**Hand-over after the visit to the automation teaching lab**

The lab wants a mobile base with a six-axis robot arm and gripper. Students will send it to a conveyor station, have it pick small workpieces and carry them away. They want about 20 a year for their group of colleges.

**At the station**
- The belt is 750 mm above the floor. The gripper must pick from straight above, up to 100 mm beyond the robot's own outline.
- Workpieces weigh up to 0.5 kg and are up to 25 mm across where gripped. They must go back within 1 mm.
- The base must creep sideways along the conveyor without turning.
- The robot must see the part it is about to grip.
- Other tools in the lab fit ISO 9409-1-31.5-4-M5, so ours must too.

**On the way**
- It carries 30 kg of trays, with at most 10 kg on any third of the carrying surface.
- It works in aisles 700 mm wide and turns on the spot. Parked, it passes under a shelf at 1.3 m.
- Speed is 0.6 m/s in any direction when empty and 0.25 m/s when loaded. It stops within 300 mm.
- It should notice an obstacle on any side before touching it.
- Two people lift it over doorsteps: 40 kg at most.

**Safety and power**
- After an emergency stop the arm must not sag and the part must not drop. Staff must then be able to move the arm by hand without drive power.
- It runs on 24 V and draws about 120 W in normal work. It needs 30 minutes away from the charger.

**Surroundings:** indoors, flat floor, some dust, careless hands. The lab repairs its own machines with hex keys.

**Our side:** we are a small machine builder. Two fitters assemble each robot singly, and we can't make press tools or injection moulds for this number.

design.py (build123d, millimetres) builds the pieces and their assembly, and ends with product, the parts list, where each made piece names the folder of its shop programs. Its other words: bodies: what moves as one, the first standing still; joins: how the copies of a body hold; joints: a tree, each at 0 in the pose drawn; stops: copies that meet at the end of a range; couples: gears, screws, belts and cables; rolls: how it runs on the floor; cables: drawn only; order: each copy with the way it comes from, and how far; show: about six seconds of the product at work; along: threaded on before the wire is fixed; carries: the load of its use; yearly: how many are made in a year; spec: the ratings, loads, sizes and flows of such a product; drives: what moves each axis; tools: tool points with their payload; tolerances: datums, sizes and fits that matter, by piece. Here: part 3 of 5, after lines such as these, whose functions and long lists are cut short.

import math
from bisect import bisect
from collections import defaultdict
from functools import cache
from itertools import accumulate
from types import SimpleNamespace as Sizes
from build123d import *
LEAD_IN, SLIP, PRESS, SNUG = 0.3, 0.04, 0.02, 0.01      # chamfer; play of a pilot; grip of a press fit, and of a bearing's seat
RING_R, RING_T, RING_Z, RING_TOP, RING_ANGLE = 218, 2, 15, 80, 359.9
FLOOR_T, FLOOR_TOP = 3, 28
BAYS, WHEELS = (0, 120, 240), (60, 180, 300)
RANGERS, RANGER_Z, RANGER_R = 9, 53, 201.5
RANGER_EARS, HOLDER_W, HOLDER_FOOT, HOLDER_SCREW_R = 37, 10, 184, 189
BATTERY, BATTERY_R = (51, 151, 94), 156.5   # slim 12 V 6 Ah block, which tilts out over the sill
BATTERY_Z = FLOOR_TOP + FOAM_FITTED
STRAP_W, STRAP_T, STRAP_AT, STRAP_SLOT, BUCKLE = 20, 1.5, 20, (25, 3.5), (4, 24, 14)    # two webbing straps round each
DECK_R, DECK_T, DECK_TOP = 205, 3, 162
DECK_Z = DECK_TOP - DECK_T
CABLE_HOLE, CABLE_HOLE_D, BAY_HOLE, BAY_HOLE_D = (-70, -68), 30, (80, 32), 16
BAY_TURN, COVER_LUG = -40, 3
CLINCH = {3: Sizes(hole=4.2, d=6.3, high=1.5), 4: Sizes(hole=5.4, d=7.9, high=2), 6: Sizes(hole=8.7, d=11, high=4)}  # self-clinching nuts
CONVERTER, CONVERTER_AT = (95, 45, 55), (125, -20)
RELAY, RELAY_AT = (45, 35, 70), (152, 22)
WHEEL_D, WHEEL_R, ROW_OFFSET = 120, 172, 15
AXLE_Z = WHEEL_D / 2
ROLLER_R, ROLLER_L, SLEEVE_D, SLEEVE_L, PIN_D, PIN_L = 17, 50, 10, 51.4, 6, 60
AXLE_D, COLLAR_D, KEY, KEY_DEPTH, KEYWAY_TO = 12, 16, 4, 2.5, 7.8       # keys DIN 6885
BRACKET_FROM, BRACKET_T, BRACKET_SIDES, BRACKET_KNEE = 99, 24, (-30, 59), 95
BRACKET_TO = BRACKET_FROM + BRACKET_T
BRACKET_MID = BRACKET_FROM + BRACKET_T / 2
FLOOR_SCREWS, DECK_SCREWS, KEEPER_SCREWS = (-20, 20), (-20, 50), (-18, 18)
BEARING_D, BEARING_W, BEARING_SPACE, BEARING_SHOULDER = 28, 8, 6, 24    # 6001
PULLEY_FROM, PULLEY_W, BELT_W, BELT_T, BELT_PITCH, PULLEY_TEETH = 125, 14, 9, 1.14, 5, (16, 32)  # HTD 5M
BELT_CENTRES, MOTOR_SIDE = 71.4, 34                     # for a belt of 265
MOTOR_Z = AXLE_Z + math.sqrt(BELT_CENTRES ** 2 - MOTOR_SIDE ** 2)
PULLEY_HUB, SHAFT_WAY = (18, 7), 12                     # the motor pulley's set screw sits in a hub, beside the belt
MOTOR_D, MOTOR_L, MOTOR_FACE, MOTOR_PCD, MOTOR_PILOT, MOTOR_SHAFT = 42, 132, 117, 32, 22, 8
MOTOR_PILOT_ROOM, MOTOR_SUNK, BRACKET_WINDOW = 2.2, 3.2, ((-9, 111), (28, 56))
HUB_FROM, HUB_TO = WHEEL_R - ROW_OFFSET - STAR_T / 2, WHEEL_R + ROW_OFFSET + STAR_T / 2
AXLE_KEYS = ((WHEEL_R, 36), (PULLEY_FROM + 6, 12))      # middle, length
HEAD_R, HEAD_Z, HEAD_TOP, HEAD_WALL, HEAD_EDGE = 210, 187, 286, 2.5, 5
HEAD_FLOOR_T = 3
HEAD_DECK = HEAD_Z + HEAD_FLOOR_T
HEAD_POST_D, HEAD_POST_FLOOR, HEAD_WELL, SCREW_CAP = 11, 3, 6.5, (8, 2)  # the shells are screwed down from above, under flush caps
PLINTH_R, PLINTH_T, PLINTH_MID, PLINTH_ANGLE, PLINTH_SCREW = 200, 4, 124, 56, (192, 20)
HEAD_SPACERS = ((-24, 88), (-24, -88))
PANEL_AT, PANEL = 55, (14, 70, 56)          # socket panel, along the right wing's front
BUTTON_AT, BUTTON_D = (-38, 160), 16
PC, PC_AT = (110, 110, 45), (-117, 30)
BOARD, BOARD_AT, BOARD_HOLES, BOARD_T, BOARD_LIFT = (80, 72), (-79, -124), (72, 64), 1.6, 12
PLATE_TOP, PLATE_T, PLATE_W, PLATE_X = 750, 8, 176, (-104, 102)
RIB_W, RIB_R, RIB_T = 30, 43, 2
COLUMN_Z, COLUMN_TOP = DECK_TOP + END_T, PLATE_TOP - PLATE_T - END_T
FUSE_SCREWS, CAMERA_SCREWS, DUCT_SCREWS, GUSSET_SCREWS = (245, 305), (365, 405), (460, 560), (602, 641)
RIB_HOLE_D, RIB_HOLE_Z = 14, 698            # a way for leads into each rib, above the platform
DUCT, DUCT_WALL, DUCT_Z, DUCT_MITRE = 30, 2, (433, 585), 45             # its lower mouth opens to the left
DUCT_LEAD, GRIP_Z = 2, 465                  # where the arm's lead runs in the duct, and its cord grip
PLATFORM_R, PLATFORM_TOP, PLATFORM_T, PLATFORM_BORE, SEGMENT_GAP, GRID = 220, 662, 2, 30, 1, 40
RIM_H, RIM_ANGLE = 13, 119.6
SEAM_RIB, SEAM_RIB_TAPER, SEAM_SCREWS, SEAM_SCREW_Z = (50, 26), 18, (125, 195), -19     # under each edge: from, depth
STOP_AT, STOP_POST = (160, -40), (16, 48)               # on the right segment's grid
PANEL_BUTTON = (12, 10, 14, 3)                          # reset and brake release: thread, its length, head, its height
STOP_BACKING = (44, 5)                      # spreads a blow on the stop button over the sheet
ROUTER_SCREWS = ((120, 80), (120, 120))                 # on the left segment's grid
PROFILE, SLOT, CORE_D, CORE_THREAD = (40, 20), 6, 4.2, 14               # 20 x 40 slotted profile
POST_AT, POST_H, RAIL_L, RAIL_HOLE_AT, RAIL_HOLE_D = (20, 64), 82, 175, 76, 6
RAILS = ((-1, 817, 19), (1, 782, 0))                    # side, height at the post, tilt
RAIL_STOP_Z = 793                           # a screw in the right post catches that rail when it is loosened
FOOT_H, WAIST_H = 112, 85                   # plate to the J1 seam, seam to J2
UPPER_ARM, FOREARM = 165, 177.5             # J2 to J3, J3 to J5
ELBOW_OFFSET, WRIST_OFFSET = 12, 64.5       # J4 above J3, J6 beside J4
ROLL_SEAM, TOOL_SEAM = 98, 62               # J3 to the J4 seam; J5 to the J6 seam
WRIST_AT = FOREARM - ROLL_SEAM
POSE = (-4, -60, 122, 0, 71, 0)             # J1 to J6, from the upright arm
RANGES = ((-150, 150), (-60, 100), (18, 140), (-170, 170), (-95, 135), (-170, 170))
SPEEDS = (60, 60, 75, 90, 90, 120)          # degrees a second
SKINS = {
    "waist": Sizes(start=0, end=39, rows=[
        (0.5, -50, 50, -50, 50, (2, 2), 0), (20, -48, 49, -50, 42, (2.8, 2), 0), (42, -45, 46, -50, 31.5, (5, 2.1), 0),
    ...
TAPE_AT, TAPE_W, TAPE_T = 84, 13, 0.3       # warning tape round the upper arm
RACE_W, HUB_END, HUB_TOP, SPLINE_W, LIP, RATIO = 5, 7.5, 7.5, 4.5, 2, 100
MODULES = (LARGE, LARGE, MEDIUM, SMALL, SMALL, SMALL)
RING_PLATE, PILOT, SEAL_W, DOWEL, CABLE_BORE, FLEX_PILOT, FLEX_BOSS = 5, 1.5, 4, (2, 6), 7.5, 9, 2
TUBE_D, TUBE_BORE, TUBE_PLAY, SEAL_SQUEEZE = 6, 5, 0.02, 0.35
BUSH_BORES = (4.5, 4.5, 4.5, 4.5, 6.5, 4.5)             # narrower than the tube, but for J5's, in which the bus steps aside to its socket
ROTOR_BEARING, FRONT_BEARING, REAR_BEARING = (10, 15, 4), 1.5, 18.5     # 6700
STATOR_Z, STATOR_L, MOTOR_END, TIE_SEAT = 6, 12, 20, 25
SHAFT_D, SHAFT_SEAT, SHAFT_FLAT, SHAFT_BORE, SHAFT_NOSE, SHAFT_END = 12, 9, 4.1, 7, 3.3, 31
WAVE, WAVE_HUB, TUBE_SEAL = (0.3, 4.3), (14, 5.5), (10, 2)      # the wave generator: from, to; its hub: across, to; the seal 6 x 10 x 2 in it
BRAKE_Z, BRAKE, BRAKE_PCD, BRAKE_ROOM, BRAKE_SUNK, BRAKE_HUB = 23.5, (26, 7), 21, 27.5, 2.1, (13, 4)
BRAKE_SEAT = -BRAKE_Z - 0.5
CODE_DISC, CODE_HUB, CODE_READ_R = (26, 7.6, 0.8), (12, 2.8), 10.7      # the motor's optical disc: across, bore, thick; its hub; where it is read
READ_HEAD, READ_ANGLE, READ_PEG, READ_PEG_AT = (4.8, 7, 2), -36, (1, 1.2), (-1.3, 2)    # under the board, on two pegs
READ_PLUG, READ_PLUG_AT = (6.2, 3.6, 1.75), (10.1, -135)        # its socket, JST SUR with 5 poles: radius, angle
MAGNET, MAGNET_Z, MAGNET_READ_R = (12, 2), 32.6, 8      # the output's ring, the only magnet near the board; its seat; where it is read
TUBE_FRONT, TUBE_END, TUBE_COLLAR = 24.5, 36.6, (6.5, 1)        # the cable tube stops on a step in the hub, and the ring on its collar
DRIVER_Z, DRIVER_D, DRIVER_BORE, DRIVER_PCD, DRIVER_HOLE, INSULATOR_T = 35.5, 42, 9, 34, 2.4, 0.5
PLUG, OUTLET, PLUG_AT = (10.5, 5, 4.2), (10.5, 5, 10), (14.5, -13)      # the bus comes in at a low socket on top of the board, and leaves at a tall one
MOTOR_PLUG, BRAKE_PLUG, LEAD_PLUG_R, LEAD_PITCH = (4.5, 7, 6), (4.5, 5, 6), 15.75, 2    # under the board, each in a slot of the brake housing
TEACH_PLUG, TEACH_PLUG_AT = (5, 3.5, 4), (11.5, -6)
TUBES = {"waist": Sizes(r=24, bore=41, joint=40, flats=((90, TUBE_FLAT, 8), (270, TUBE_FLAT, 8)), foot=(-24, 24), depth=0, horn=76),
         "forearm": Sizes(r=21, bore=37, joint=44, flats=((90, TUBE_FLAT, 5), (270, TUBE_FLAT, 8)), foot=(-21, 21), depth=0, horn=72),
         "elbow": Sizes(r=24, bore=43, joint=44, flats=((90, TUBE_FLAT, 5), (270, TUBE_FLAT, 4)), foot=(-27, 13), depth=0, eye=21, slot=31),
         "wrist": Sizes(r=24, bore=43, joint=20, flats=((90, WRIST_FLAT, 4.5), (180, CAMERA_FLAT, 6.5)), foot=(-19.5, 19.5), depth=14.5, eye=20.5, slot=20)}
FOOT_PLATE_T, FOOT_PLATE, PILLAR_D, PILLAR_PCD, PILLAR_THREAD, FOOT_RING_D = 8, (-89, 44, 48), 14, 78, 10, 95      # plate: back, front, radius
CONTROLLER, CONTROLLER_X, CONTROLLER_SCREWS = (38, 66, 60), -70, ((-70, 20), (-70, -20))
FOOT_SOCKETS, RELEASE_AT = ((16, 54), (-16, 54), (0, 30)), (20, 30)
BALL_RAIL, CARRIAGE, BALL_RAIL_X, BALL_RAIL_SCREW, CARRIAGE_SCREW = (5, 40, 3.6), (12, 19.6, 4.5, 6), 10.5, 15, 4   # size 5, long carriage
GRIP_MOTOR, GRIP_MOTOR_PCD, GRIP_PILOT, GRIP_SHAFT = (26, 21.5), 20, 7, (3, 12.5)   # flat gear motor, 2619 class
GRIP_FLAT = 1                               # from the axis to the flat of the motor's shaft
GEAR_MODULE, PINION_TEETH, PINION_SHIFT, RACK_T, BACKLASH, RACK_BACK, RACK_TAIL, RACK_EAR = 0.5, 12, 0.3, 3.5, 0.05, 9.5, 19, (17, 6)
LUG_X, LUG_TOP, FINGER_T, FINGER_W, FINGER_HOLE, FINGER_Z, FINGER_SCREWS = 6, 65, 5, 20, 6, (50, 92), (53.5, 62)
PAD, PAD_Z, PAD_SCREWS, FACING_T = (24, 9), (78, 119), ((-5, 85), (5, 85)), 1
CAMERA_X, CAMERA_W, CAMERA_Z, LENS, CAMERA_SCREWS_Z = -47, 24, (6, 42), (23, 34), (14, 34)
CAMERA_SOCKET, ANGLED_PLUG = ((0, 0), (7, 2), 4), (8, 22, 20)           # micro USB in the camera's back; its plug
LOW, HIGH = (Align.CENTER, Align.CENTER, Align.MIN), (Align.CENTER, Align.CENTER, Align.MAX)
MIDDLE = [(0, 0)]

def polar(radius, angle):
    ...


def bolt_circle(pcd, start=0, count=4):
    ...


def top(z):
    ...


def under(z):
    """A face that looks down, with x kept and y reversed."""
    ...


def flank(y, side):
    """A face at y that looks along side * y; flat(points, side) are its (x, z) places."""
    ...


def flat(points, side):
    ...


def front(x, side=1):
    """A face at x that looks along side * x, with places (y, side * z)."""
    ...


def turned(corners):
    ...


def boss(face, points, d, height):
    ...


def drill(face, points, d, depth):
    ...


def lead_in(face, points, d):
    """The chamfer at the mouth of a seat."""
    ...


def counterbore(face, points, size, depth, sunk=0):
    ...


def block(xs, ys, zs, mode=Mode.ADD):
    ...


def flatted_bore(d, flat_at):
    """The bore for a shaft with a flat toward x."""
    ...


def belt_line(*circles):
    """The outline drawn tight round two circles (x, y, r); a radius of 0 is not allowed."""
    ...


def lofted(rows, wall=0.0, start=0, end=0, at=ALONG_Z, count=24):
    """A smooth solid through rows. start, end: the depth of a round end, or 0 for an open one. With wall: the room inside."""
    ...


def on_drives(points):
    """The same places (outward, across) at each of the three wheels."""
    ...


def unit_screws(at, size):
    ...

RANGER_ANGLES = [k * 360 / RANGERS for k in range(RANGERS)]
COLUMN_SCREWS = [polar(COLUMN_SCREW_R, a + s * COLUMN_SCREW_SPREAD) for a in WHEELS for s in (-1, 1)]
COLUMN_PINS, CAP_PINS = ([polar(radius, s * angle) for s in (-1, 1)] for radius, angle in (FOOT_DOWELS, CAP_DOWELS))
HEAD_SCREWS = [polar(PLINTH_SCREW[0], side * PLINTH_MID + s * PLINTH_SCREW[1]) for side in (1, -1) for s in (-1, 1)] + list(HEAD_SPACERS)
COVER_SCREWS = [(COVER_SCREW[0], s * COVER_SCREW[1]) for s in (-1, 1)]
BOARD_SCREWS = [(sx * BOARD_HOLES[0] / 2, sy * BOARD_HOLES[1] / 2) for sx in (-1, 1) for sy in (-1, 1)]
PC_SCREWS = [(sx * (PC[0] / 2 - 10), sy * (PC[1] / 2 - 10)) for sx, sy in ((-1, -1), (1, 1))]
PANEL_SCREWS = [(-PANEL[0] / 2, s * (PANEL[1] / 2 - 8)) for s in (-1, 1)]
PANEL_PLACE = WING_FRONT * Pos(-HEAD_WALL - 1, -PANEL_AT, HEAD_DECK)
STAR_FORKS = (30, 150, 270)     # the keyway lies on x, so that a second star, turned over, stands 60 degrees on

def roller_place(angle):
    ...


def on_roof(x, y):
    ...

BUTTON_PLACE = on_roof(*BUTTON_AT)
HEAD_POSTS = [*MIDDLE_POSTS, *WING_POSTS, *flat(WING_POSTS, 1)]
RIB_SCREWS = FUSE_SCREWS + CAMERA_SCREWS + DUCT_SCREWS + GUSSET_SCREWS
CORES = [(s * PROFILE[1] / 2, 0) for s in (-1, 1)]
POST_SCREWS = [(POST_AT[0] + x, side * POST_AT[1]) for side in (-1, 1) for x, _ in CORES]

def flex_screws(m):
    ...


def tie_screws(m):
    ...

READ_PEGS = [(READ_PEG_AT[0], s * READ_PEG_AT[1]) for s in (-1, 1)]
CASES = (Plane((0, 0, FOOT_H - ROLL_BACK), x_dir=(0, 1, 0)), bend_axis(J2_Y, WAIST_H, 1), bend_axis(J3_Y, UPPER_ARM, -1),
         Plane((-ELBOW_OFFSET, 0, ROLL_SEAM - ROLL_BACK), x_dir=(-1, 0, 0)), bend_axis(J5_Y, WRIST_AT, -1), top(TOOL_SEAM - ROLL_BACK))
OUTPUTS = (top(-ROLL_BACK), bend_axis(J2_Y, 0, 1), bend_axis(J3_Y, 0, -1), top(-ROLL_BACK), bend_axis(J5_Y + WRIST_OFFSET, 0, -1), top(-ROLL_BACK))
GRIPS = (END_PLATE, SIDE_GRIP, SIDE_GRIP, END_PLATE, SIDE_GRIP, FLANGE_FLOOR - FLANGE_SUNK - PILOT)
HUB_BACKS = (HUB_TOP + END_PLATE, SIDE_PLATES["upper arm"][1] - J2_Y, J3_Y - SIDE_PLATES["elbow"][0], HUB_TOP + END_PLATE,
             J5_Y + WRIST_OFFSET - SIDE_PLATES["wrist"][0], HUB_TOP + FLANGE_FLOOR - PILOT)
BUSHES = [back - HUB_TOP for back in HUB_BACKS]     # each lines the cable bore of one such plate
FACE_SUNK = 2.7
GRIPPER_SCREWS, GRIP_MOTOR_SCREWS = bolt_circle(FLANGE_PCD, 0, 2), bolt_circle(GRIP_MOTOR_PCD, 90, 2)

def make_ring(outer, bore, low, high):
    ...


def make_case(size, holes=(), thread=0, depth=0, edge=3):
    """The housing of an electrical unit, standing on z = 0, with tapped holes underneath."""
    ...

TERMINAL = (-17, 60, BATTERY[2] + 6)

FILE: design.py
def make_wheel_motor():
    """Encoder, motor and planetary head; z = 0 is the mounting face."""
    r = MOTOR_D / 2
    with BuildPart() as part:
        turned([(0, -MOTOR_L), (16, -MOTOR_L, 1), (16, 18 - MOTOR_L), (r, 18 - MOTOR_L, 1), (r, -46, 0.5), (r - 1, -46), (r - 1, -45), (r, -45, 0.5),
                (r, 0, 0.5), (MOTOR_PILOT / 2 - 0.02, 0), (MOTOR_PILOT / 2 - 0.02, 2), (0, 2)])
        drill(top(2), MIDDLE, MOTOR_SHAFT + 0.1, 14)
        drill(top(0), bolt_circle(MOTOR_PCD, 45), 3, 8)
    return part.part


def make_wheel_motor_shaft():
    end = PULLEY_FROM + PULLEY_W + PULLEY_HUB[1] - MOTOR_FACE
    with BuildPart() as part:
        boss(top(-11.9), MIDDLE, MOTOR_SHAFT, end + 11.9)
        block((-9, 9), (MOTOR_SHAFT / 2 - 1, 9), (5, end), Mode.SUBTRACT)
    return part.part


SET_SCREW_Z = PULLEY_W + PULLEY_HUB[1] / 2


def pulley_radius(teeth):
    return (teeth * BELT_PITCH / math.pi - BELT_T) / 2

def make_pulley(teeth):
    """The small one has flanges, and a hub for its set screw; the large one has a keyway and a boss that bears on the inner ring, and lets the belt slide on."""
    r, small = pulley_radius(teeth), teeth == PULLEY_TEETH[0]
    with BuildPart() as part:
        with BuildSketch():
            Circle(r)
            with PolarLocations(r - 0.7, teeth, 180 / teeth):
                Circle(1.5, mode=Mode.SUBTRACT)
        extrude(amount=PULLEY_W)
        if small:
            for z in (0, PULLEY_W - 1.5):
                boss(top(z), MIDDLE, 2 * r + 5, 1.5)
            boss(top(PULLEY_W), MIDDLE, *PULLEY_HUB)
            drill(flank(PULLEY_HUB[0] / 2, 1), flat([(0, SET_SCREW_Z)], 1), 4, PULLEY_HUB[0] / 2)
        else:
            boss(under(0), MIDDLE, COLLAR_D, PULLEY_FROM - BRACKET_TO + 2)
            block((0, KEYWAY_TO), (-KEY / 2, KEY / 2), (-9, PULLEY_W), Mode.SUBTRACT)
        drill(top(PULLEY_W + PULLEY_HUB[1]), MIDDLE, (MOTOR_SHAFT if small else AXLE_D) + SLIP, 40)
    return part.part


def make_belt():
    round_both = lambda more: belt_line((0, AXLE_Z, pulley_radius(PULLEY_TEETH[1]) + more), (MOTOR_SIDE, MOTOR_Z, pulley_radius(PULLEY_TEETH[0]) + more))
    with BuildPart() as part:
        extrude(round_both(BELT_T), BELT_W, dir=(0, 0, 1))
        extrude(round_both(0.02), BELT_W, dir=(0, 0, 1), mode=Mode.SUBTRACT)
    return part.part


def make_computer():
    with BuildPart() as part:
        add(make_case(PC, PC_SCREWS, 3, 8))
        with Locations((0, 0, PC[2])), GridLocations(0, 10, 1, 10):
            Box(PC[0], 6, 16, align=HIGH, mode=Mode.SUBTRACT)
    return part.part


# Sockets of the head's panel: place (y, z), size, depth.
SOCKETS = Sizes(screen=((-12, 38), (17, 8), 6), network=((-18, 18), (12, 9), 10), charge=((2, 17), (9, 9), 10), camera=((20, 38), (12, 5), 9),
                camera_2=((20, 20), (12, 5), 9))


def make_socket_panel():
    with BuildPart() as part:
        block((-PANEL[0], 0), (-PANEL[1] / 2, PANEL[1] / 2), (0, PANEL[2]))
        drill(under(0), PANEL_SCREWS, 3, 8)
        for (y, z), (w, h), depth in vars(SOCKETS).values():
            block((-depth, 0), (y - w / 2, y + w / 2), (z - h / 2, z + h / 2), Mode.SUBTRACT)
    return part.part


def make_plug(socket, grip):
    _, (w, h), depth = socket
    with BuildPart() as part:
        with BuildSketch(front(0)):
            RectangleRounded(grip[1], grip[2], 2.5)
        extrude(amount=grip[0])
        block((-depth, 0), (-w / 2 - PRESS, w / 2 + PRESS), (-h / 2 - PRESS, h / 2 + PRESS))     # the socket's springs grip it
    return part.part


SCREEN_PLUG, NETWORK_PLUG, CHARGE_PLUG, CAMERA_PLUG = (40, 34, 18), (22, 14, 12), (30, 13, 13), (26, 16, 9)


def make_power_button():
    with BuildPart() as part:
        turned([(0, -20), (BUTTON_D / 2, -20), (BUTTON_D / 2, 0), (10, 0), (10, 2.5, 1), (0, 2.5)])
    return part.part


def make_panel_nut():
    with BuildPart() as part:
        with BuildSketch():
            RegularPolygon(9.5, 6, major_radius=False)
            Circle(BUTTON_D / 2, mode=Mode.SUBTRACT)
        extrude(amount=-3)
    return part.part


def make_clinch_nut(size):
    nut = CLINCH[size]
    with BuildPart() as part:
        turned([(size / 2, -0.9), (nut.hole / 2, -0.9), (nut.hole / 2, 0), (nut.d / 2, 0), (nut.d / 2, nut.high), (size / 2, nut.high)])
    return part.part


def make_bay_unit(size, ribs):
    with BuildPart() as part:
        add(make_case(size, [(s * (size[0] / 2 - 10), 0) for s in (-1, 1)], 4, 11))
        with Locations((0, 0, size[2])), GridLocations(8, 0, ribs, 1):
            Box(3, size[1] - 14, 1.5, align=HIGH, mode=Mode.SUBTRACT)
    return part.part


def make_rib_unit(outline, width, screws):
    """A housing on the column's front rib, by its side outline (x, z), with two sunk screw holes."""
    with BuildPart() as part:
        with BuildSketch(Plane.XZ) as side:
            Polygon(*outline, align=None)
            fillet([v for v in side.vertices() if v.X > 0], 4)
        extrude(amount=width / 2, both=True)
        counterbore(front(60), [(0, z) for z in screws], 4, 60, 54)
    return part.part


def make_fuse_block():
    return make_rib_unit([(0, FUSE_SCREWS[0] - 10), (32, FUSE_SCREWS[0] - 10), (32, FUSE_SCREWS[1] + 10), (0, FUSE_SCREWS[1] + 10)], 44, FUSE_SCREWS)


def make_base_camera():
    low, high = CAMERA_SCREWS[0] - 10, CAMERA_SCREWS[1] + 9
    with BuildPart() as part:
        add(make_rib_unit([(0, low), (48, low), (48, low + 16), (30, high), (0, high)], 34, CAMERA_SCREWS))
        drill(front(48), [(0, low + 29)], 12, 12)
    return part.part


STOP_BOX_H, STOP_TRAVEL, STOP_THREAD = 44, 4, 22
RESET_SEAT = Plane(Rot(0, 0, 170) * Pos(0, 0, 18) * front(24.5).location)     # on the side toward the column


def make_stop_box():
    with BuildPart() as part:
        turned([(0, 0), (30, 0, 1), (30, 6), (22, STOP_BOX_H, 3), (0, STOP_BOX_H)])
        with Locations((0, 0, 8)), PolarLocations(30, 6, 20):
            Cylinder(5.5, STOP_BOX_H, align=LOW, mode=Mode.SUBTRACT)
        drill(under(0), MIDDLE, 5, 12)
        drill(top(STOP_BOX_H), MIDDLE, STOP_THREAD, 16)
        drill(RESET_SEAT.offset(10), MIDDLE, PANEL_BUTTON[2] + 1, 10)
        drill(RESET_SEAT, MIDDLE, PANEL_BUTTON[0], PANEL_BUTTON[1] + 2)
    return part.part


def make_panel_button():
    thread, length, d, high = PANEL_BUTTON
    with BuildPart() as part:
        turned([(0, -length), (thread / 2, -length), (thread / 2, 0), (d / 2, 0), (d / 2, high, 1), (0, high)])
    return part.part


def make_stop_switch():
    """The switch's yellow collar, on its thread M22 x 1."""
    with BuildPart() as part:
        turned([(0, -14), (STOP_THREAD / 2, -14), (STOP_THREAD / 2, 0), (17, 0), (17, 5, 1), (8.05, 5), (8.05, -10), (0, -10)])
    return part.part


def make_stop_knob():
    with BuildPart() as part:
        turned([(0, STOP_TRAVEL - 10), (8, STOP_TRAVEL - 10), (8, 9.5), (17, 9.5), (17, 25), (0, 25)])
        fillet(part.edges().sort_by(Axis.Z)[-1], 9)
    return part.part


ROUTER, ROUTER_AT, AERIAL = (66, 90, 30), (120, 100), (22, 36, 12, 88)      # aerial: x, y, lean, length


def make_router():
    with BuildPart() as part:
        add(make_case(ROUTER, [(x - ROUTER_AT[0], y - ROUTER_AT[1]) for x, y in ROUTER_SCREWS], 5, 12, 6))
        with Locations(Pos(AERIAL[0], AERIAL[1], ROUTER[2] - 3) * Rot(-AERIAL[2], AERIAL[2], 0)):
            Cone(4, 2.5, AERIAL[3], align=LOW)
    return part.part


def make_slot_nut():
    """z = 0 is the profile's face."""
    with BuildPart() as part:
        with BuildSketch(Plane.XZ):
            Polygon((-5.2, -1.8), (-5.2, -3.3), (-3.5, -5), (3.5, -5), (5.2, -3.3), (5.2, -1.8), align=None)
        extrude(amount=5, both=True)
        drill(top(0), MIDDLE, 5, 6)
    return part.part


def make_rail_cap():
    with BuildPart() as part:
        add(make_case((*PROFILE, 3), edge=1.5))
        boss(under(0), CORES, CORE_D + 2 * SLIP, 6)
    return part.part


def make_dock_sensor():
    with BuildPart() as part:
        with BuildSketch(), Locations((-8, 0)):
            RectangleRounded(58, 26, 6)
        extrude(amount=18)
        counterbore(top(18), CORES, 5, 18, 12)
        drill(top(18), [(-26, 0)], 14, 2)
    return part.part


def make_arm_controller():
    with BuildPart() as part:
        add(make_case(CONTROLLER, [(x - CONTROLLER_X, y) for x, y in CONTROLLER_SCREWS], 3, 8, 2))
        drill(front(-CONTROLLER[0] / 2, -1), flat([(y, z - FOOT_PLATE_T) for y, z in FOOT_SOCKETS], 1), 12, 9)
        drill(front(-CONTROLLER[0] / 2, -1), [(RELEASE_AT[0], FOOT_PLATE_T - RELEASE_AT[1])], PANEL_BUTTON[0], PANEL_BUTTON[1] + 2)
    return part.part


ROUND_PLUG_L = 36


def make_round_plug():
    with BuildPart() as part:
        turned([(0, -7), (6, -7), (6, 0), (7.5, 0), (7.5, 14, 1), (6.5, 14), (6.5, 26), (4.5, ROUND_PLUG_L), (0, ROUND_PLUG_L)])
    return part.part


def make_race(m, outer):
    """A ring of the crossed roller bearing."""
    middle = sum(m.race) / 2
    return make_ring(m.race[1], middle + 0.1, -RACE_W, 0) if outer else make_ring(middle, m.race[0], -RACE_W, 0)


def make_circular_spline(m):
    with BuildPart() as part:
        add(make_ring(m.spline - PRESS, m.cup_d + 0.2, -m.gear, SPLINE_W - m.gear))
        counterbore(top(0), tie_screws(m), m.ties[1], m.gear)
    return part.part


def make_flexspline(m):
    r, back, hub = m.cup_d / 2, -HUB_END - FLEX_BOSS, m.cup_boss / 2
    with BuildPart() as part:
        turned([(FLEX_PILOT / 2, -HUB_END), (r, -HUB_END), (r, -m.gear), (r - 0.6, -m.gear), (r - 0.6, -HUB_END - 0.6), (hub, -HUB_END - 0.6),
                (hub, back), (FLEX_PILOT / 2, back)])
        counterbore(top(-HUB_END), flex_screws(m), m.flex[1], FLEX_BOSS)
    return part.part


def make_brake():
    with BuildPart() as part:
        add(make_ring(BRAKE[0], BRAKE_HUB[0] + 0.1, -BRAKE_Z - BRAKE[1], -BRAKE_Z))
        counterbore(under(-BRAKE_Z - BRAKE[1]), bolt_circle(BRAKE_PCD, 90, 2), 2, BRAKE[1], BRAKE_SUNK)
    return part.part


def make_flatted_ring(outer, low, high):
    """Its bore fits a flatted end of the rotor shaft."""
    with BuildPart() as part:
        with BuildSketch(top(low)):
            Circle(outer / 2)
            add(flatted_bore(SHAFT_SEAT, SHAFT_FLAT), mode=Mode.SUBTRACT)
        extrude(amount=high - low)
    return part.part


def make_brake_hub():
    return make_flatted_ring(BRAKE_HUB[0], BRAKE_SEAT - BRAKE_HUB[1], BRAKE_SEAT)


def make_wave_generator(m):
    """Its hub is bored to order, for the shaft and for the seal on the cable tube."""
    with BuildPart() as part:
        add(make_flatted_ring(m.cup_d - 1.4, *WAVE))
        boss(top(WAVE[1]), MIDDLE, WAVE_HUB[0], WAVE_HUB[1] - WAVE[1])
        drill(top(WAVE_HUB[1]), MIDDLE, *TUBE_SEAL)
        lead_in(top(WAVE_HUB[1]), MIDDLE, TUBE_SEAL[0])
    return part.part


def make_tube_seal():
    """Keeps the gear's grease out of the rotor's bore, and so off the code disc. Drawn free."""
    bore, r, low, high = TUBE_D / 2, TUBE_SEAL[0] / 2, WAVE_HUB[1] - TUBE_SEAL[1], WAVE_HUB[1]
    with BuildPart() as part:
        turned([(bore + 0.6, low), (r + 0.05, low, 0.2), (r + 0.05, high), (bore + 0.4, high), (bore - 0.25, high - 0.5), (bore - 0.25, high - 0.8)])
    return part.part


def make_lip_seal(m):
    """Drawn free: its lip is stretched over the hub, and its ribbed rim squeezed into the frame."""
    (bore, r), low, high = (d / 2 for d in m.seal), 0.5, 0.5 + SEAL_W
    with BuildPart() as part:
        turned([(bore + 0.6, low), (r + 0.1, low, LEAD_IN), (r + 0.1, high), (bore + 0.6, high), (bore - SEAL_SQUEEZE, low + 1.5), (bore - SEAL_SQUEEZE, low + 1)])
    return part.part


def make_motor_ring():
    """The motor's reflective code disc, which lies against the shaft's end."""
    with BuildPart() as part:
        add(make_flatted_ring(CODE_HUB[0], -SHAFT_END, CODE_HUB[1] - SHAFT_END))
        add(make_ring(*CODE_DISC[:2], -SHAFT_END - CODE_DISC[2], -SHAFT_END))
    return part.part


def make_output_ring():
    return make_ring(MAGNET[0], TUBE_D, -MAGNET_Z - MAGNET[1], -MAGNET_Z)


def make_read_head():
    """z = 0 is the board's underside."""
    with BuildPart() as part:
        with BuildSketch():
            RectangleRounded(*READ_HEAD[:2], 1)
        extrude(amount=-READ_HEAD[2])
        boss(top(0), READ_PEGS, READ_PEG[0] - SLIP, READ_PEG[1])
        drill(under(-READ_HEAD[2]), MIDDLE, 3, 0.2)     # its window
    return part.part


def make_cable_bush(joint):
    return make_ring(CABLE_BORE - 2 * SLIP, BUSH_BORES[joint], 0, BUSHES[joint])


def make_grommet(hole, sheet=DECK_T):
    """Its lower lip snaps through the sheet."""
    r = hole / 2
    with BuildPart() as part:
        turned([(r - 1, -1.2), (r - 0.4, -1.2), (r + 0.6, 0), (r, 0), (r, sheet), (r + 2, sheet), (r + 2, sheet + 1), (r - 1, sheet + 1, 0.5)])
    return part.part


def make_cord_grip():
    with BuildPart() as part:
        add(make_case((DUCT - 2 * DUCT_WALL, DUCT - 2 * DUCT_WALL, 8), edge=1.5))
        drill(top(8), [(DUCT_LEAD, 0)], 5.8, 8)
    return part.part


def make_tape():
    s = SKINS["upper arm"]
    with BuildPart() as part:
        add(lofted(s.rows, -TAPE_T, s.start, s.end, count=32))
        block((-99, 99), (0, 199), (TAPE_AT - TAPE_W / 2, TAPE_AT + TAPE_W / 2), Mode.INTERSECT)
        add(lofted(s.rows, -0.03, s.start, s.end, count=32), mode=Mode.SUBTRACT)
    return part.part


def make_pad_facing():
    with BuildPart() as part:
        block((-PAD[0] / 2, PAD[0] / 2), (0, FACING_T), (FINGER_Z[1] + 1, PAD_Z[1]))
    return part.part


def make_grip_motor():
    with BuildPart() as part:
        boss(under(0), MIDDLE, *GRIP_MOTOR)
        boss(top(0), MIDDLE, GRIP_PILOT - SLIP, 2)
        drill(top(2), MIDDLE, GRIP_SHAFT[0] + 0.06, 8)
        drill(top(0), GRIP_MOTOR_SCREWS, 2, 4)
    return part.part


def make_grip_motor_shaft():
    """z = 0 is the motor's face."""
    d, length = GRIP_SHAFT
    with BuildPart() as part:
        turned([(0, -5.9), (d / 2, -5.9), (d / 2, length, 0.2), (0, length)])
        block((GRIP_FLAT, d), (-d, d), (length - RACK_T, length), Mode.SUBTRACT)
    return part.part


def ball_rail_section(play):
    """With a track for the balls in each flank."""
    with BuildSketch(Plane.XZ) as section:
        with Locations((0, BALL_RAIL[2] / 2)):
            Rectangle(BALL_RAIL[0] + 2 * play, BALL_RAIL[2] + 2 * play)
        with Locations(*((s * BALL_RAIL[0] / 2, BALL_RAIL[2] - 1.1) for s in (-1, 1))):
            Circle(0.55 - play, mode=Mode.SUBTRACT)
    return section.sketch


def make_ball_rail():
    """Tapped from below."""
    with BuildPart() as part:
        extrude(ball_rail_section(0), BALL_RAIL[1] / 2, both=True)
        drill(under(0), bolt_circle(2 * BALL_RAIL_SCREW, 90, 2), 2, BALL_RAIL[2])
    return part.part


def make_carriage():
    """Runs on preloaded balls, without play."""
    width, length, thickness, height = CARRIAGE
    with BuildPart() as part:
        block((-width / 2, width / 2), (-length / 2, length / 2), (height - thickness, height))
        extrude(ball_rail_section(0.005), length, both=True, mode=Mode.SUBTRACT)
        drill(top(height), bolt_circle(2 * CARRIAGE_SCREW, 0, 2), 2, 3.2)
    return part.part


def make_wrist_camera():
    with BuildPart() as part:
        with BuildSketch(top(CAMERA_Z[0])):
            RectangleRounded(CAMERA_W, CAMERA_W, 4)
        extrude(amount=CAMERA_Z[1] - CAMERA_Z[0])
        fillet(part.faces().sort_by(Axis.Z)[0].edges(), 1)
        with Locations(top(CAMERA_Z[0])):
            Box(*CAMERA_SOCKET[1][::-1], CAMERA_SOCKET[2], align=LOW, mode=Mode.SUBTRACT)
        drill(flank(-CAMERA_W / 2, -1), flat([(0, z) for z in CAMERA_SCREWS_Z], -1), 3, 6)
        drill(top(CAMERA_Z[1]), MIDDLE, 12, 6)
    return part.part


def make_lens():
    r, length = LENS[0] / 2, LENS[1]
    with BuildPart() as part:
        turned([(0, -5), (6, -5), (6, 0), (r - 1.5, 0), (r - 1.5, 9), (r, 9, 0.5), (r, length, 0.5), (r - 2, length), (r - 3, length - 3), (0, length - 3)])
    return part.part


# ================================================================ where each copy goes, and in which order
places, members = defaultdict(list), defaultdict(list)
joins, joints, couples, drives, stops = [], [], [], [], []
UP, DOWN, AHEAD, HERE = (0, 0, 1), (0, 0, -1), (1, 0, 0), Location()


def located(where):
    return where.location if isinstance(where, Plane) else where


def spot(where, *point):
    return [round(v, 3) + 0.0 for v in (located(where) * Pos(*point)).position]


def way(where, *direction):
    where = located(where)
    return [round(v, 6) + 0.0 for v in (where * Pos(*direction)).position - where.position]


def fit(piece, where, body="base"):
    """Adds a copy of the piece and gives its name."""
    places[piece].append(located(where))
    members[body].append(name := f"{piece}-{len(places[piece])}")
    return name


def put(copies, direction=None, travel=0):
    step = {"put": [copies] if isinstance(copies, str) else list(copies)}
    return step | {"from": list(direction), "travel": travel} if direction else step


def group(name, steps, direction, travel):
    """Built aside, and then put in as one."""
    return [{"group": name, "steps": steps}, put("@" + name, direction, travel)]


def fasten(kind, size, length, where, face, points, body="base", sunk=0):
    """Screws whose heads bear on that face; gives their step. Those in metal threads of the drives, the arm and the tower get threadlocker."""
    seat = located(where) * face.location
    name = f"{kind} screw {'' if kind == 'Tapping' else 'M'}{size}x{length}"
    return put([fit(name, seat * Pos(x, y), body) for x, y in points], way(seat, *UP), length + sunk + 2)


def aside(step, direction, travel):
    """The same step, but the copies first come in from the side."""
    return {"put": step["put"], "path": [[v * step["travel"] for v in step["from"]], [v * travel for v in direction]]}


def join(how, *pairs):
    joins.extend([a, b, how] for a, b in pairs)


def hinge(name, on, where, **more):
    joints.append({"name": name, "type": "hinge", "on": on, "moves": more.pop("moves", name), "at": spot(where, 0, 0, 0), "axis": way(where, *UP), **more})


def dowels(where, face, points, seat, body):
    """Dowels pressed half-way into seat."""
    frame = located(where) * face.location
    pins = [fit("Dowel 2x6", frame * Pos(x, y, 0.2 - DOWEL[1] / 2), body) for x, y in points]
    join("press", *((pin, seat) for pin in pins))       # m6 in a reamed hole, drawn size on size
    return put(pins, way(frame, *UP), 12)


def build_wheel(n, axle):
    """Two stars with three rollers each; gives their steps."""
    body, steps = f"wheel {n}", []
    for row, place in (("inner", axle * Pos(0, 0, WHEEL_R - ROW_OFFSET)), ("outer", axle * Pos(0, 0, WHEEL_R + ROW_OFFSET) * Rot(180, 0, 0))):
        star = fit("Wheel star", place, body)
        parts = [put(star)]
        for k, angle in enumerate(STAR_FORKS, 1):
            name, at = f"roller {n} {row} {k}", place * roller_place(angle)
            sleeve, roller, pin = fit("Roller sleeve", at, name), fit("Roller", at, name), fit("Roller pin", at * Pos(0, 0, -PIN_L / 2), body)
            join("overmould", (roller, sleeve))
            join("press", (pin, star))
            hinge(name, body, at)
            parts += [*group(name, [put(sleeve), put(roller, way(at, *UP), 60)], way(at, *AHEAD), 40), put(pin, way(at, *UP), 85)]
        steps += group(f"{row} star {n}", parts, way(axle, *UP), 60)
    return steps


def build_drive(n, frame):
    """Bracket, axle, motor, belt and wheel, 32:1 in all. frame: x across, y up, z outward.
    The base board measures the motor's current and holds it within 1.3 A, driving and braking: 1.8 N m at the wheel.
    The axle is pressed in while a sleeve bears the far inner ring; the inner spacer leads the force past the balls."""
    wheel, rotor = f"wheel {n}", f"wheel motor {n}"
    axle, motor = frame * Pos(0, AXLE_Z), frame * Pos(MOTOR_SIDE, MOTOR_Z, MOTOR_FACE)
    out, inward = way(frame, *UP), way(frame, *DOWN)
    hinge(wheel, "base", axle * Pos(0, 0, BRACKET_MID))
    hinge(rotor, "base", motor)
    bracket, shaft = fit("Drive bracket", frame * Pos(0, 0, BRACKET_FROM)), fit("Axle", axle, wheel)
    bearings = [(fit("Axle bearing outer ring", at), fit("Axle bearing inner ring", at, wheel))
                for at in (axle * Pos(0, 0, BRACKET_FROM + BEARING_W + BEARING_SPACE), axle * Pos(0, 0, BRACKET_FROM))]
    case, spindle = fit("Wheel motor", motor), fit("Wheel motor shaft", motor, rotor)
    small, large = fit("Motor pulley", motor * Pos(0, 0, PULLEY_FROM - MOTOR_FACE), rotor), fit("Axle pulley", axle * Pos(0, 0, PULLEY_FROM), wheel)
    belt = fit("Belt", frame * Pos(0, 0, PULLEY_FROM + (PULLEY_W - BELT_W) / 2))
    keys = [fit(f"Key 4x{length}", axle * Pos(0, 0, middle), wheel) for middle, length in AXLE_KEYS]
    grub = fit("Set screw M4x6", motor * Pos(0, MOTOR_SHAFT / 2 - 1 + 6, PULLEY_FROM + SET_SCREW_Z - MOTOR_FACE) * Rot(-90, 0, 0), rotor)
    clip = fit("E-clip", axle * Pos(0, 0, BRACKET_FROM - 1.1) * Rot(0, 0, -90), wheel)
    join("press", *((outer, bracket) for outer, _ in bearings), *((inner, shaft) for _, inner in bearings))
    into_loop = put(small) | {"path": [way(frame, -MOTOR_SIDE, AXLE_Z - MOTOR_Z, 0), way(frame, 0, 0, 25)]}
    couples.append({"follows": rotor, "drive": wheel, "between": [small, large], "belt": belt})
    drives.append({"joint": wheel, "by": [case, spindle], "rated": 1.3, "peak": 1.8, "speed": 660, "brake": False})
    between = axle * Pos(0, 0, BRACKET_FROM + BEARING_W)
    return [put(bracket), put(bearings[0], inward, 30), put(fit("Bearing spacer", between), inward, 25),
            put(fit("Inner spacer", between, wheel), inward, 25), put(bearings[1], inward, 15),
            put([fit("Keeper washer", axle * Pos(t, 0, BRACKET_FROM - 1)) for t in KEEPER_SCREWS], inward, 8),
            fasten("Button", 4, 8, axle, under(BRACKET_FROM - 1), [(t, 0) for t in KEEPER_SCREWS]),
            put([case, spindle], inward, 45),
            fasten("Cap", 3, 8, motor, top(BRACKET_TO - MOTOR_SUNK - MOTOR_FACE), bolt_circle(MOTOR_PCD, 45), sunk=4),
            *group(f"axle {n}", [put(shaft), put(keys, way(axle, *AHEAD), 10), put(large, inward, 50)], out, 40),
            put(clip, way(frame, 0, 1, 0), 18), *group(f"belt {n}", [put(belt), into_loop], out, 27), put(grub, way(frame, 0, 1, 0), 16),
            *build_wheel(n, axle), put(fit("Wheel washer", axle * Pos(0, 0, HUB_TO), wheel), out, 10),
            fasten("Button", 5, 12, axle, top(HUB_TO + 1.2), MIDDLE, wheel)]


def build_column():
    foot, cap = fit("Column foot", Pos(0, 0, DECK_TOP)), fit("Column cap", Pos(0, 0, COLUMN_TOP))
    ribs = [fit("Column channel", Rot(0, 0, a) * Pos(0, 0, COLUMN_Z)) for a in BAYS]
    join("weld", *((rib, end) for rib in ribs for end in (foot, cap)), *zip(ribs, ribs[1:] + ribs[:1]))     # TIG
    steps = [put(foot)]
    for rib, angle in zip(ribs, BAYS):
        inside = Rot(0, 0, angle) * front(RIB_R - RIB_T, -1).location
        nuts = [fit("Clinch nut M4", inside * Pos(0, -z)) for z in (GUSSET_SCREWS if angle else RIB_SCREWS)]
        join("press", *((nut, rib) for nut in nuts))
        steps += group(f"rib {angle}", [put(rib), put(nuts, way(inside, *UP), 45)], way(inside, *DOWN), 70)
    return [*steps, put(cap, UP, 20)]


BASE_BOARD = Pos(*BOARD_AT, HEAD_Z + BOARD_LIFT)


def build_head():
    """The floor with its electronics. It goes on the robot open, so that every lead can be plugged in."""
    floor, grommet = fit("Head floor", Pos(0, 0, HEAD_Z)), fit(f"Grommet {CABLE_HOLE_D}", Pos(*CABLE_HOLE, HEAD_Z))
    standoffs = [fit("Board standoff", Pos(BOARD_AT[0] + x, BOARD_AT[1] + y, HEAD_Z)) for x, y in BOARD_SCREWS]
    nuts = [fit("Clinch nut M4", Pos(*at, HEAD_DECK)) for at in HEAD_SCREWS]
    post_nuts = [fit("Clinch nut M3", Pos(*at, HEAD_Z) * Rot(180, 0, 0)) for at in HEAD_POSTS]
    join("press", *((piece, floor) for piece in standoffs + nuts + post_nuts))
    join("snap", (grommet, floor))
    return [put(floor), put([grommet, *nuts], UP, 10), put(standoffs + post_nuts, DOWN, 20), put(fit("Base board", BASE_BOARD), UP, 20),
            fasten("Button", 3, 6, BASE_BOARD, top(BOARD_T), BOARD_SCREWS),
            put(fit("Computer", Pos(*PC_AT, HEAD_DECK)), UP, 20), fasten("Button", 3, 8, Pos(*PC_AT), under(HEAD_Z), flat(PC_SCREWS, 1)),
            put(fit("Socket panel", PANEL_PLACE), UP, 60), fasten("Button", 3, 10, PANEL_PLACE, under(-HEAD_FLOOR_T), PANEL_SCREWS)]


def close_head():
    """After the wiring. Each shell lifts off alone; the right wing opens the base board."""
    middle, right, left = (fit(f"Head {name}", HERE) for name in ("middle", "right wing", "left wing"))
    button, nut = fit("Power button", BUTTON_PLACE), fit("Button nut", BUTTON_PLACE.offset(-HEAD_WALL * BUTTON_PLACE.z_dir.Z))
    caps = [fit("Screw cap", on_roof(*at).offset(-SCREW_CAP[1])) for at in HEAD_POSTS]
    join("press", *zip(caps, [middle] * 4 + [right] * 2 + [left] * 2))
    return [aside(put(middle, UP, 70), (-1, 0, 0), 240), put(right, UP, 110),
            *group("left wing", [put(left), put(button, way(BUTTON_PLACE, *UP), 30), put(nut, way(BUTTON_PLACE, *DOWN), 22)], UP, 110),
            fasten("Button", 3, 8, HERE, top(HEAD_DECK + HEAD_POST_FLOOR), HEAD_POSTS, sunk=HEAD_TOP - HEAD_DECK),
            *(put(cap, way(on_roof(*at), *UP), 8) for cap, at in zip(caps, HEAD_POSTS))]


def build_chassis():
    floor, ring = fit("Chassis floor", Pos(0, 0, FLOOR_TOP - FLOOR_T)), fit("Chassis ring", Pos(0, 0, RING_Z))
    sills = [fit("Bay sill", Rot(0, 0, a) * Pos(0, 0, RING_TOP)) for a in BAYS]
    bumper = fit("Bumper", Pos(0, 0, RING_Z))
    join("weld", (floor, ring), *((sill, ring) for sill in sills))     # TIG
    join("glue", (bumper, ring))
    steps = [put(ring), put(floor, DOWN, 30), put(sills, UP, 20), put(bumper, DOWN, 30)]
    for k, angle in enumerate(RANGER_ANGLES, 1):
        at = Rot(0, 0, angle) * Pos(RANGER_R, 0, RANGER_Z)
        steps += group(f"ranger {k}", [put(fit("Ranger holder", at * Pos(0, 0, FLOOR_TOP - RANGER_Z))), put(fit("Ranger", at), way(at, *AHEAD), 10),
                                       fasten("Tapping", 2.9, 9.5, at, front(1.5), [(0, s * RANGER_EARS / 2) for s in (-1, 1)])], way(at, -1, 0, 0), 80)
    steps.append(fasten("Tapping", 2.9, 13, HERE, under(FLOOR_TOP - FLOOR_T), [polar(HOLDER_SCREW_R, a) for a in RANGER_ANGLES]))
    for angle in BAYS[1:]:
        at = Rot(0, 0, angle) * Pos(BATTERY_R, 0)
        battery, fuse = fit("Battery", at * Pos(0, 0, BATTERY_Z)), fit("Battery fuse", at * Pos(TERMINAL[0], -TERMINAL[1], BATTERY_Z + BATTERY[2]))
        straps, foam = [fit("Battery strap", at * Pos(0, s * STRAP_AT)) for s in (-1, 1)], fit("Foam pad", at * Pos(0, 0, FLOOR_TOP))
        join("press", (fuse, battery))      # a spring contact on a tab
        join("glue", (foam, floor))
        join("tie", *((strap, piece) for strap in straps for piece in (battery, floor)))
        steps += [put(foam, UP, 70), put(battery, UP, 70), put(straps) | {"in_place": "threaded"}, put(fuse, UP, 12)]
    return steps


DRIVE_FRAMES = [Rot(0, 0, a) * front(0).location for a in WHEELS]
CONVERTER_PLACE, RELAY_PLACE = (Pos(*at, DECK_TOP) * Rot(0, 0, BAY_TURN) for at in (CONVERTER_AT, RELAY_AT))

def build_base():
    deck, nuts = fit("Deck", Pos(0, 0, DECK_Z)), [fit("Clinch nut M6", Pos(*at, DECK_Z) * Rot(180, 0, 0)) for at in COLUMN_SCREWS]
    grommets = [fit(f"Grommet {d}", Pos(*at, DECK_Z)) for at, d in ((CABLE_HOLE, CABLE_HOLE_D), (BAY_HOLE, BAY_HOLE_D))]
    pins = [fit("Dowel 5x8", Pos(*at, DECK_Z)) for at in COLUMN_PINS]
    join("press", *((piece, deck) for piece in nuts + pins))
    join("snap", *((grommet, deck) for grommet in grommets))
    duct, grip = fit("Cable duct", Pos(RIB_R + DUCT / 2, 0, DUCT_Z[0])), fit("Cord grip", Pos(RIB_R + DUCT / 2, 0, GRIP_Z))
    join("glue", (grip, duct))
    steps = [put(deck), put(nuts, DOWN, 10), put(grommets + pins, UP, 10)]
    for n, frame in enumerate(DRIVE_FRAMES, 1):
        steps += group(f"drive {n}", build_drive(n, frame), DOWN, 130)
    steps += [fasten("Button", 5, 12, HERE, top(DECK_TOP), on_drives([(BRACKET_MID, t) for t in DECK_SCREWS])),
              *(put(fit("Rear wheel cover" if a == 180 else "Front wheel cover", Rot(0, 0, a)), (*polar(1, a), 0), 100) for a in WHEELS),
              fasten("Button", 3, 6, HERE, under(DECK_Z - COVER_LUG), on_drives(COVER_SCREWS)),
              *group("column", build_column(), UP, 30),
              *(aside(fasten("Button", 6, 12, HERE, top(COLUMN_Z), COLUMN_SCREWS[2 * k:2 * k + 2]), (*polar(1, a), 0), 40) for k, a in enumerate(WHEELS)),
              put([fit("Head plinth", Rot(0, 0, s * PLINTH_MID) * Pos(0, 0, DECK_TOP)) for s in (1, -1)]
                  + [fit("Head spacer", Pos(*at, DECK_TOP)) for at in HEAD_SPACERS], UP, 30),
              {"group": "head", "steps": build_head()}, aside(put("@head", UP, 5), (-1, 0, 0), 240),
              fasten("Cap", 4, 35, HERE, under(DECK_Z), HEAD_SCREWS),
              put([fit("Arm converter", CONVERTER_PLACE), fit("Safety relay", RELAY_PLACE)], UP, 30),
              fasten("Button", 4, 12, HERE, under(DECK_Z), flat(unit_screws(CONVERTER_AT, CONVERTER) + unit_screws(RELAY_AT, RELAY), 1)),
              *group("chassis", build_chassis(), DOWN, 140),
              fasten("Button", 5, 12, HERE, under(FLOOR_TOP - FLOOR_T), on_drives([(BRACKET_MID, t) for t in FLOOR_SCREWS])),
              put([fit("Fuse block", Pos(RIB_R, 0)), fit("Base camera", Pos(RIB_R, 0))], AHEAD, 60),
              *group("duct", [put(duct), put(grip, DOWN, 60)], AHEAD, 60),
              fasten("Cap", 4, 10, HERE, front(RIB_R + 6), [(0, z) for z in FUSE_SCREWS + CAMERA_SCREWS], sunk=45),
              fasten("Cap", 4, 6, HERE, front(RIB_R + 2), [(0, z) for z in DUCT_SCREWS], sunk=30)]
    plugs = [fit(f"{name.split('_')[0].capitalize()} plug", PANEL_PLACE * Pos(0, *socket[0])) for name, socket in vars(SOCKETS).items()]
    join("press", *((plug, "Socket panel-1") for plug in plugs))       # held by their contacts' springs and latches
    return [*steps, *close_head(), put(plugs, way(PANEL_PLACE, *AHEAD), 25)]


STOP_PLACE = Rot(0, 0, BAYS[2]) * Pos(*STOP_AT, PLATFORM_TOP + STOP_POST[1])
ROUTER_PLACE = Rot(0, 0, BAYS[1]) * Pos(*ROUTER_AT, PLATFORM_TOP)


def build_platform():
    steps, seams, below = [], [], PLATFORM_TOP - PLATFORM_T
    spots = [(r, SEAM_SCREW_Z) for r in SEAM_SCREWS]
    for k, angle in enumerate(BAYS, 1):
        at = Rot(0, 0, angle) * Pos(0, 0, below)
        segment, rim, gusset = fit("Platform segment", at), fit("Platform rim", at * Pos(0, 0, -RIM_H)), fit("Platform gusset", at)
        left, right = at * Rot(0, 0, 60) * Plane.XZ.location, at * Rot(0, 0, -60) * Plane.XZ.location * Pos(0, 0, -PLATFORM_T)
        ribs, nuts = [fit("Seam rib", edge) for edge in (left, right)], [fit("Clinch nut M4", left * Pos(*p, PLATFORM_T)) for p in spots]
        join("weld", (rim, segment), (gusset, segment), *((rib, piece) for rib in ribs for piece in (segment, rim)))     # TIG, stitched from below
        join("press", *((nut, ribs[0]) for nut in nuts))
        steps += [*group(f"segment {k}", [put(segment), put([rim, gusset], DOWN, 20), put(ribs, DOWN, 30), put(nuts, way(left, *UP), 8)], way(at, *AHEAD), 220),
                  fasten("Button", 4, 6, at, front(RIB_R + PLATFORM_T), [(0, z - below) for z in GUSSET_SCREWS], sunk=PLATFORM_R)]
        seams.append(fasten("Button", 4, 8, right, under(0), flat(spots, 1)))
    head, backing = STOP_PLACE * Pos(0, 0, STOP_BOX_H), -STOP_POST[1] - PLATFORM_T - STOP_BACKING[1]
    box, switch, knob = fit("Stop box", STOP_PLACE), fit("Stop switch", head), fit("Stop knob", head, "stop knob")
    joints.append({"name": "stop button", "type": "slide", "on": "base", "moves": "stop knob", "at": spot(head, 0, 0, 0), "axis": DOWN,
                   "range": [0, STOP_TRAVEL], "holds_by": [knob, switch]})
    for k, angle in enumerate(BAYS, 1):
        mouth = Rot(0, 0, angle) * Pos(0, 0, RIB_HOLE_Z) * front(RIB_R - RIB_T).location
        grommet = fit(f"Grommet {RIB_HOLE_D}", mouth)
        join("snap", (grommet, f"Column channel-{k}"))
        steps.append(put(grommet, way(mouth, *UP), 10))
    reset = STOP_PLACE * RESET_SEAT.location
    return [*steps, *seams, put(fit("Stop post", STOP_PLACE * Pos(0, 0, -STOP_POST[1])), UP, 20), put(box, UP, 60), put([switch, knob], UP, 25),
            put(fit("Reset button", reset), way(reset, *UP), 15),
            aside(put(fit("Stop backing", STOP_PLACE * Pos(0, 0, backing)), DOWN, 15), way(STOP_PLACE, *AHEAD), 120),
            aside(fasten("Cap", 5, 65, STOP_PLACE, under(backing), MIDDLE, sunk=16), way(STOP_PLACE, *AHEAD), 120),
            put(fit("Router", ROUTER_PLACE), UP, 20),
            aside(fasten("Button", 5, 12, Rot(0, 0, BAYS[1]), under(below), flat(ROUTER_SCREWS, 1), sunk=66), way(ROUTER_PLACE, *AHEAD), 140)]


def rail_place(side, height, tilt):
    return Pos(POST_AT[0], side * (POST_AT[1] + PROFILE[1]), height) * Rot(0, 90 + tilt, 0) * Pos(-CORES[1][0], 0, -RAIL_HOLE_AT)


def build_arm_plate():
    return [put(fit("Arm plate", Pos(0, 0, PLATE_TOP - PLATE_T))),
            put([fit("Slotted post", Pos(POST_AT[0], s * POST_AT[1], PLATE_TOP)) for s in (-1, 1)], UP, 20),
            fasten("Cap", 5, 20, HERE, under(PLATE_TOP - PLATE_T), POST_SCREWS)]


def build_rails():
    slot = flank(-POST_AT[1] - PROFILE[1] / 2, -1).location * Pos(POST_AT[0] + CORES[0][0], RAIL_STOP_Z)
    steps = [put(fit("Slot nut", slot), UP, 60), put(fit("Washer M5", slot), way(slot, *UP), 10), fasten("Button", 5, 6, slot, top(1), MIDDLE)]
    for side, height, tilt in RAILS:
        at, face = rail_place(side, height, tilt), side * (POST_AT[1] + PROFILE[1] / 2)
        spots = flat([(POST_AT[0] + x, height - x * math.tan(math.radians(tilt))) for x, _ in CORES], side)
        rail, cap = fit("Slotted rail", at), fit("Rail cap", at * Rot(180, 0, 0))
        post, lid = f"Slotted post-{1 + (side > 0)}", fit("Rail cap", Pos(POST_AT[0], side * POST_AT[1], PLATE_TOP + POST_H))
        join("press", (cap, rail), (lid, post))     # their pins are ribbed
        steps += [put([fit("Slot nut", flank(face, side).location * Pos(*p)) for p in spots], UP, 70), put(rail, (0, side, 0), 30),
                  fasten("Button", 5, 25, HERE, flank(face + side * PROFILE[1], side), spots), put(cap, way(at, *DOWN), 15), put(lid, UP, 10)]
    end, far_end = (rail_place(*rail) * Pos(0, 0, RAIL_L) for rail in RAILS)
    cap = fit("Rail cap", far_end)
    join("glue", (cap, "Slotted rail-2"))
    return [*steps, put(cap, way(far_end, *UP), 15), put(fit("Dock sensor", end), way(end, *UP), 20), fasten("Cap", 5, 16, end, top(6), CORES, sunk=12)]


BODIES = ("base", "waist", "upper arm", "elbow", "forearm", "wrist", "hand")
LINKS = list(accumulate([
    Pos(0, 0, PLATE_TOP), Pos(0, 0, FOOT_H) * Rot(0, 0, POSE[0]), Pos(0, 0, WAIST_H) * Rot(0, POSE[1], 0), Pos(0, 0, UPPER_ARM) * Rot(0, POSE[2], 0),
    Pos(-ELBOW_OFFSET, 0, ROLL_SEAM) * Rot(0, 0, POSE[3]), Pos(0, -WRIST_OFFSET, WRIST_AT) * Rot(0, POSE[4], 0),
    Pos(0, 0, TOOL_SEAM) * Rot(0, 0, POSE[5])], lambda a, b: a * b))
FOOT, WAIST, UPPER, ELBOW, FORE, WRIST, HAND = LINKS


def case_place(k):
    return LINKS[k] * CASES[k].location


def build_module(k):
    """One joint, from the output bearing back to the driver board."""
    m, fixed, moving, rotor, name = MODULES[k], BODIES[k], BODIES[k + 1], f"J{k + 1} rotor", f"J{k + 1}"
    case, out = case_place(k), LINKS[k + 1] * OUTPUTS[k].location
    rear, ahead, behind = case * Pos(0, 0, -m.gear), way(case, *UP), way(case, *DOWN)
    sized = lambda piece, where, body: fit(f"{piece} {m.size}", where, body)
    gears, hub = sized("Gear housing", case, fixed), sized("Output hub", out, moving)
    outer, inner = sized("Crossed roller outer ring", case, fixed), sized("Crossed roller inner ring", out, moving)
    clamp = sized("Clamp plate", out * Pos(0, 0, -HUB_END), moving)
    spline, cup, wave = sized("Circular spline", case, fixed), sized("Flexspline", out, moving), sized("Wave generator", rear, rotor)
    can, lid = sized("Motor housing", rear, fixed), sized("Brake housing", rear, fixed)
    stator, magnets, shaft = sized("Stator", rear, fixed), sized("Rotor", rear, rotor), fit("Rotor shaft", rear, rotor)
    bearings = [(fit("Rotor bearing outer ring", rear * Pos(0, 0, -z), fixed), fit("Rotor bearing inner ring", rear * Pos(0, 0, -z), rotor))
                for z in (FRONT_BEARING, REAR_BEARING)]
    brake, disc = fit(m.brake[0], rear, fixed), fit(f"{m.brake[0]} hub", rear, rotor)
    tube, seal = fit("Cable tube", out * Pos(0, 0, -m.gear), moving), fit("Tube seal", rear, rotor)
    spring = fit("Wave spring", rear * Pos(0, 0, -REAR_BEARING - ROTOR_BEARING[2]), fixed)
    fast, slow = fit("Motor encoder ring", rear, rotor), fit("Output encoder ring", out * Pos(0, 0, -m.gear), moving)
    on_rim = rear * under(-DRIVER_Z).location
    board, insulator = fit("Joint board", on_rim, fixed), fit("Board insulator", on_rim * Pos(0, 0, -INSULATOR_T), fixed)
    guide, head = fit("Cable guide", rear, fixed), fit("Read head", on_rim * Rot(0, 0, READ_ANGLE) * Pos(CODE_READ_R, 0), fixed)
    plugs = [fit(piece, on_rim * Pos(0, -y, BOARD_T), fixed) for piece, y in zip(("Bus socket", "Outlet socket"), PLUG_AT)]
    plugs += [fit("Teach socket", on_rim * Pos(*TEACH_PLUG_AT, BOARD_T), fixed)] if k == 3 else []
    leads = [fit(piece, rear * Pos(s * LEAD_PLUG_R, 0, -DRIVER_Z), fixed) for piece, s in (("Motor socket", 1), ("Brake socket", -1))]
    leads += [fit("Encoder socket", on_rim * Rot(0, 0, READ_PLUG_AT[1]) * Pos(READ_PLUG_AT[0], 0) * Rot(180, 0, 0), fixed)]
    join("press", (outer, gears), (inner, hub), *((ring, shaft) for _, ring in bearings), (seal, wave))
    # Retaining compound, each piece against its shoulder; a jig centres the tube in the brake housing while it cures. Disc and ring come off warm.
    join("glue", (bearings[0][0], can), (stator, can), (magnets, shaft), (wave, shaft), (disc, shaft), (fast, shaft), (tube, hub), (slow, tube))
    join("glue", (guide, board), (head, board))     # epoxy
    join("solder", *((plug, board) for plug in plugs + leads))
    axis = LINKS[k + 1] * (Plane.XY if k in (0, 3, 5) else Plane.ZX).location
    joints.append({"name": name, "type": "hinge", "on": fixed, "moves": moving, "at": spot(case, 0, 0, 0), "axis": way(axis, *UP),
                   "range": [limit - POSE[k] for limit in RANGES[k]]})
    joints.append(joints[-1] | {"name": rotor, "moves": rotor})
    del joints[-1]["range"]
    couples.append({"follows": rotor, "drive": name, "ratio": -RATIO, "between": [wave, cup], "unit": True})
    drives.append({"joint": name, "by": [stator, magnets], "rated": m.rated, "peak": m.peak, "speed": SPEEDS[k], "brake": True})
    return [put(gears), put([outer, inner], ahead, 10), put(hub, ahead, 20), put(clamp, behind, 20), put(cup, behind, 20),
            fasten("Cap", m.flex[1], 10, out, under(-HUB_END - FLEX_BOSS), flex_screws(m), moving, 10), put(spline, behind, 15),
            *group(f"{name} motor", [put(can), put(stator, behind, 20),
                                     *group(f"{name} shaft", [put(shaft), put(magnets, behind, 35), put(bearings[0], ahead, 15), put(bearings[1], behind, 20)],
                                            behind, 35), put(wave, ahead, 12), put(seal, ahead, 6)], behind, 15),
            put(lid, behind, 20), fasten("Cap", m.ties[1], 35, rear, under(-TIE_SEAT), flat(tie_screws(m), 1), fixed, 12),
            put(spring, behind, 20), put([brake, disc], behind, 20),
            fasten("Cap", 2, 8, rear, under(BRAKE_SUNK - BRAKE_Z - BRAKE[1]), bolt_circle(BRAKE_PCD, 90, 2), fixed, 7),
            put(fast, behind, 12), put(tube, behind, TUBE_FRONT + TUBE_END + 5), put(slow, behind, 8), put(insulator, behind, 5),
            *group(f"{name} board", [put(board), put([*plugs, guide], behind, 8), put([*leads, head], ahead, 8)], behind, 10),
            fasten("Cap", 2, 6, on_rim, top(BOARD_T), bolt_circle(DRIVER_PCD, 135, 2), fixed),
            dowels(case, top(0), bolt_circle(m.face_pcd, 0, 2), gears, fixed), dowels(out, top(HUB_TOP), [polar(m.out_pcd / 2, 45)], hub, moving)]


def case_length(k):
    """How far a module slides back until its hub has left the tube of its frame."""
    return CASES[k].origin.Z - TUBES[BODIES[k]].joint + HUB_TOP + 4


def mount_module(k, frame, from_side=False):
    """A module goes into its frame from behind; four screws and the lip seal follow from the front."""
    m, case, body = MODULES[k], case_place(k), BODIES[k]
    built, step = group(f"J{k + 1} module", build_module(k), way(case, *DOWN), HUB_TOP + 4)
    if from_side:
        step = aside(step | {"travel": case_length(k)}, way(LINKS[k], 0, -1, 0), 60)
    seal = fit(f"Lip seal {m.size}", case, body)
    join("press", (seal, frame))
    return [built, step, fasten("Cap", 2.5, 8, case, top(RING_PLATE - FACE_SUNK), bolt_circle(m.face_pcd, 45), body, 3), put(seal, way(case, *UP), 14)]


def on_hub(k, frame, kind="Cap"):
    """Four screws hold the next link's frame on the hub, and a bush guards the cable in it."""
    m, out, body = MODULES[k], LINKS[k + 1] * OUTPUTS[k].location, BODIES[k + 1]
    bush = fit(f"Cable bush {BUSHES[k]:g}", out * Pos(0, 0, HUB_BACKS[k] - BUSHES[k]), body)
    join("glue", (bush, frame))
    return [fasten(kind, m.out_screw, int(GRIPS[k] + 6 - GRIPS[k] % 2), out, top(HUB_TOP + GRIPS[k]), bolt_circle(m.out_pcd), body, 5),
            put(bush, way(out, *UP), BUSHES[k] + 3)]
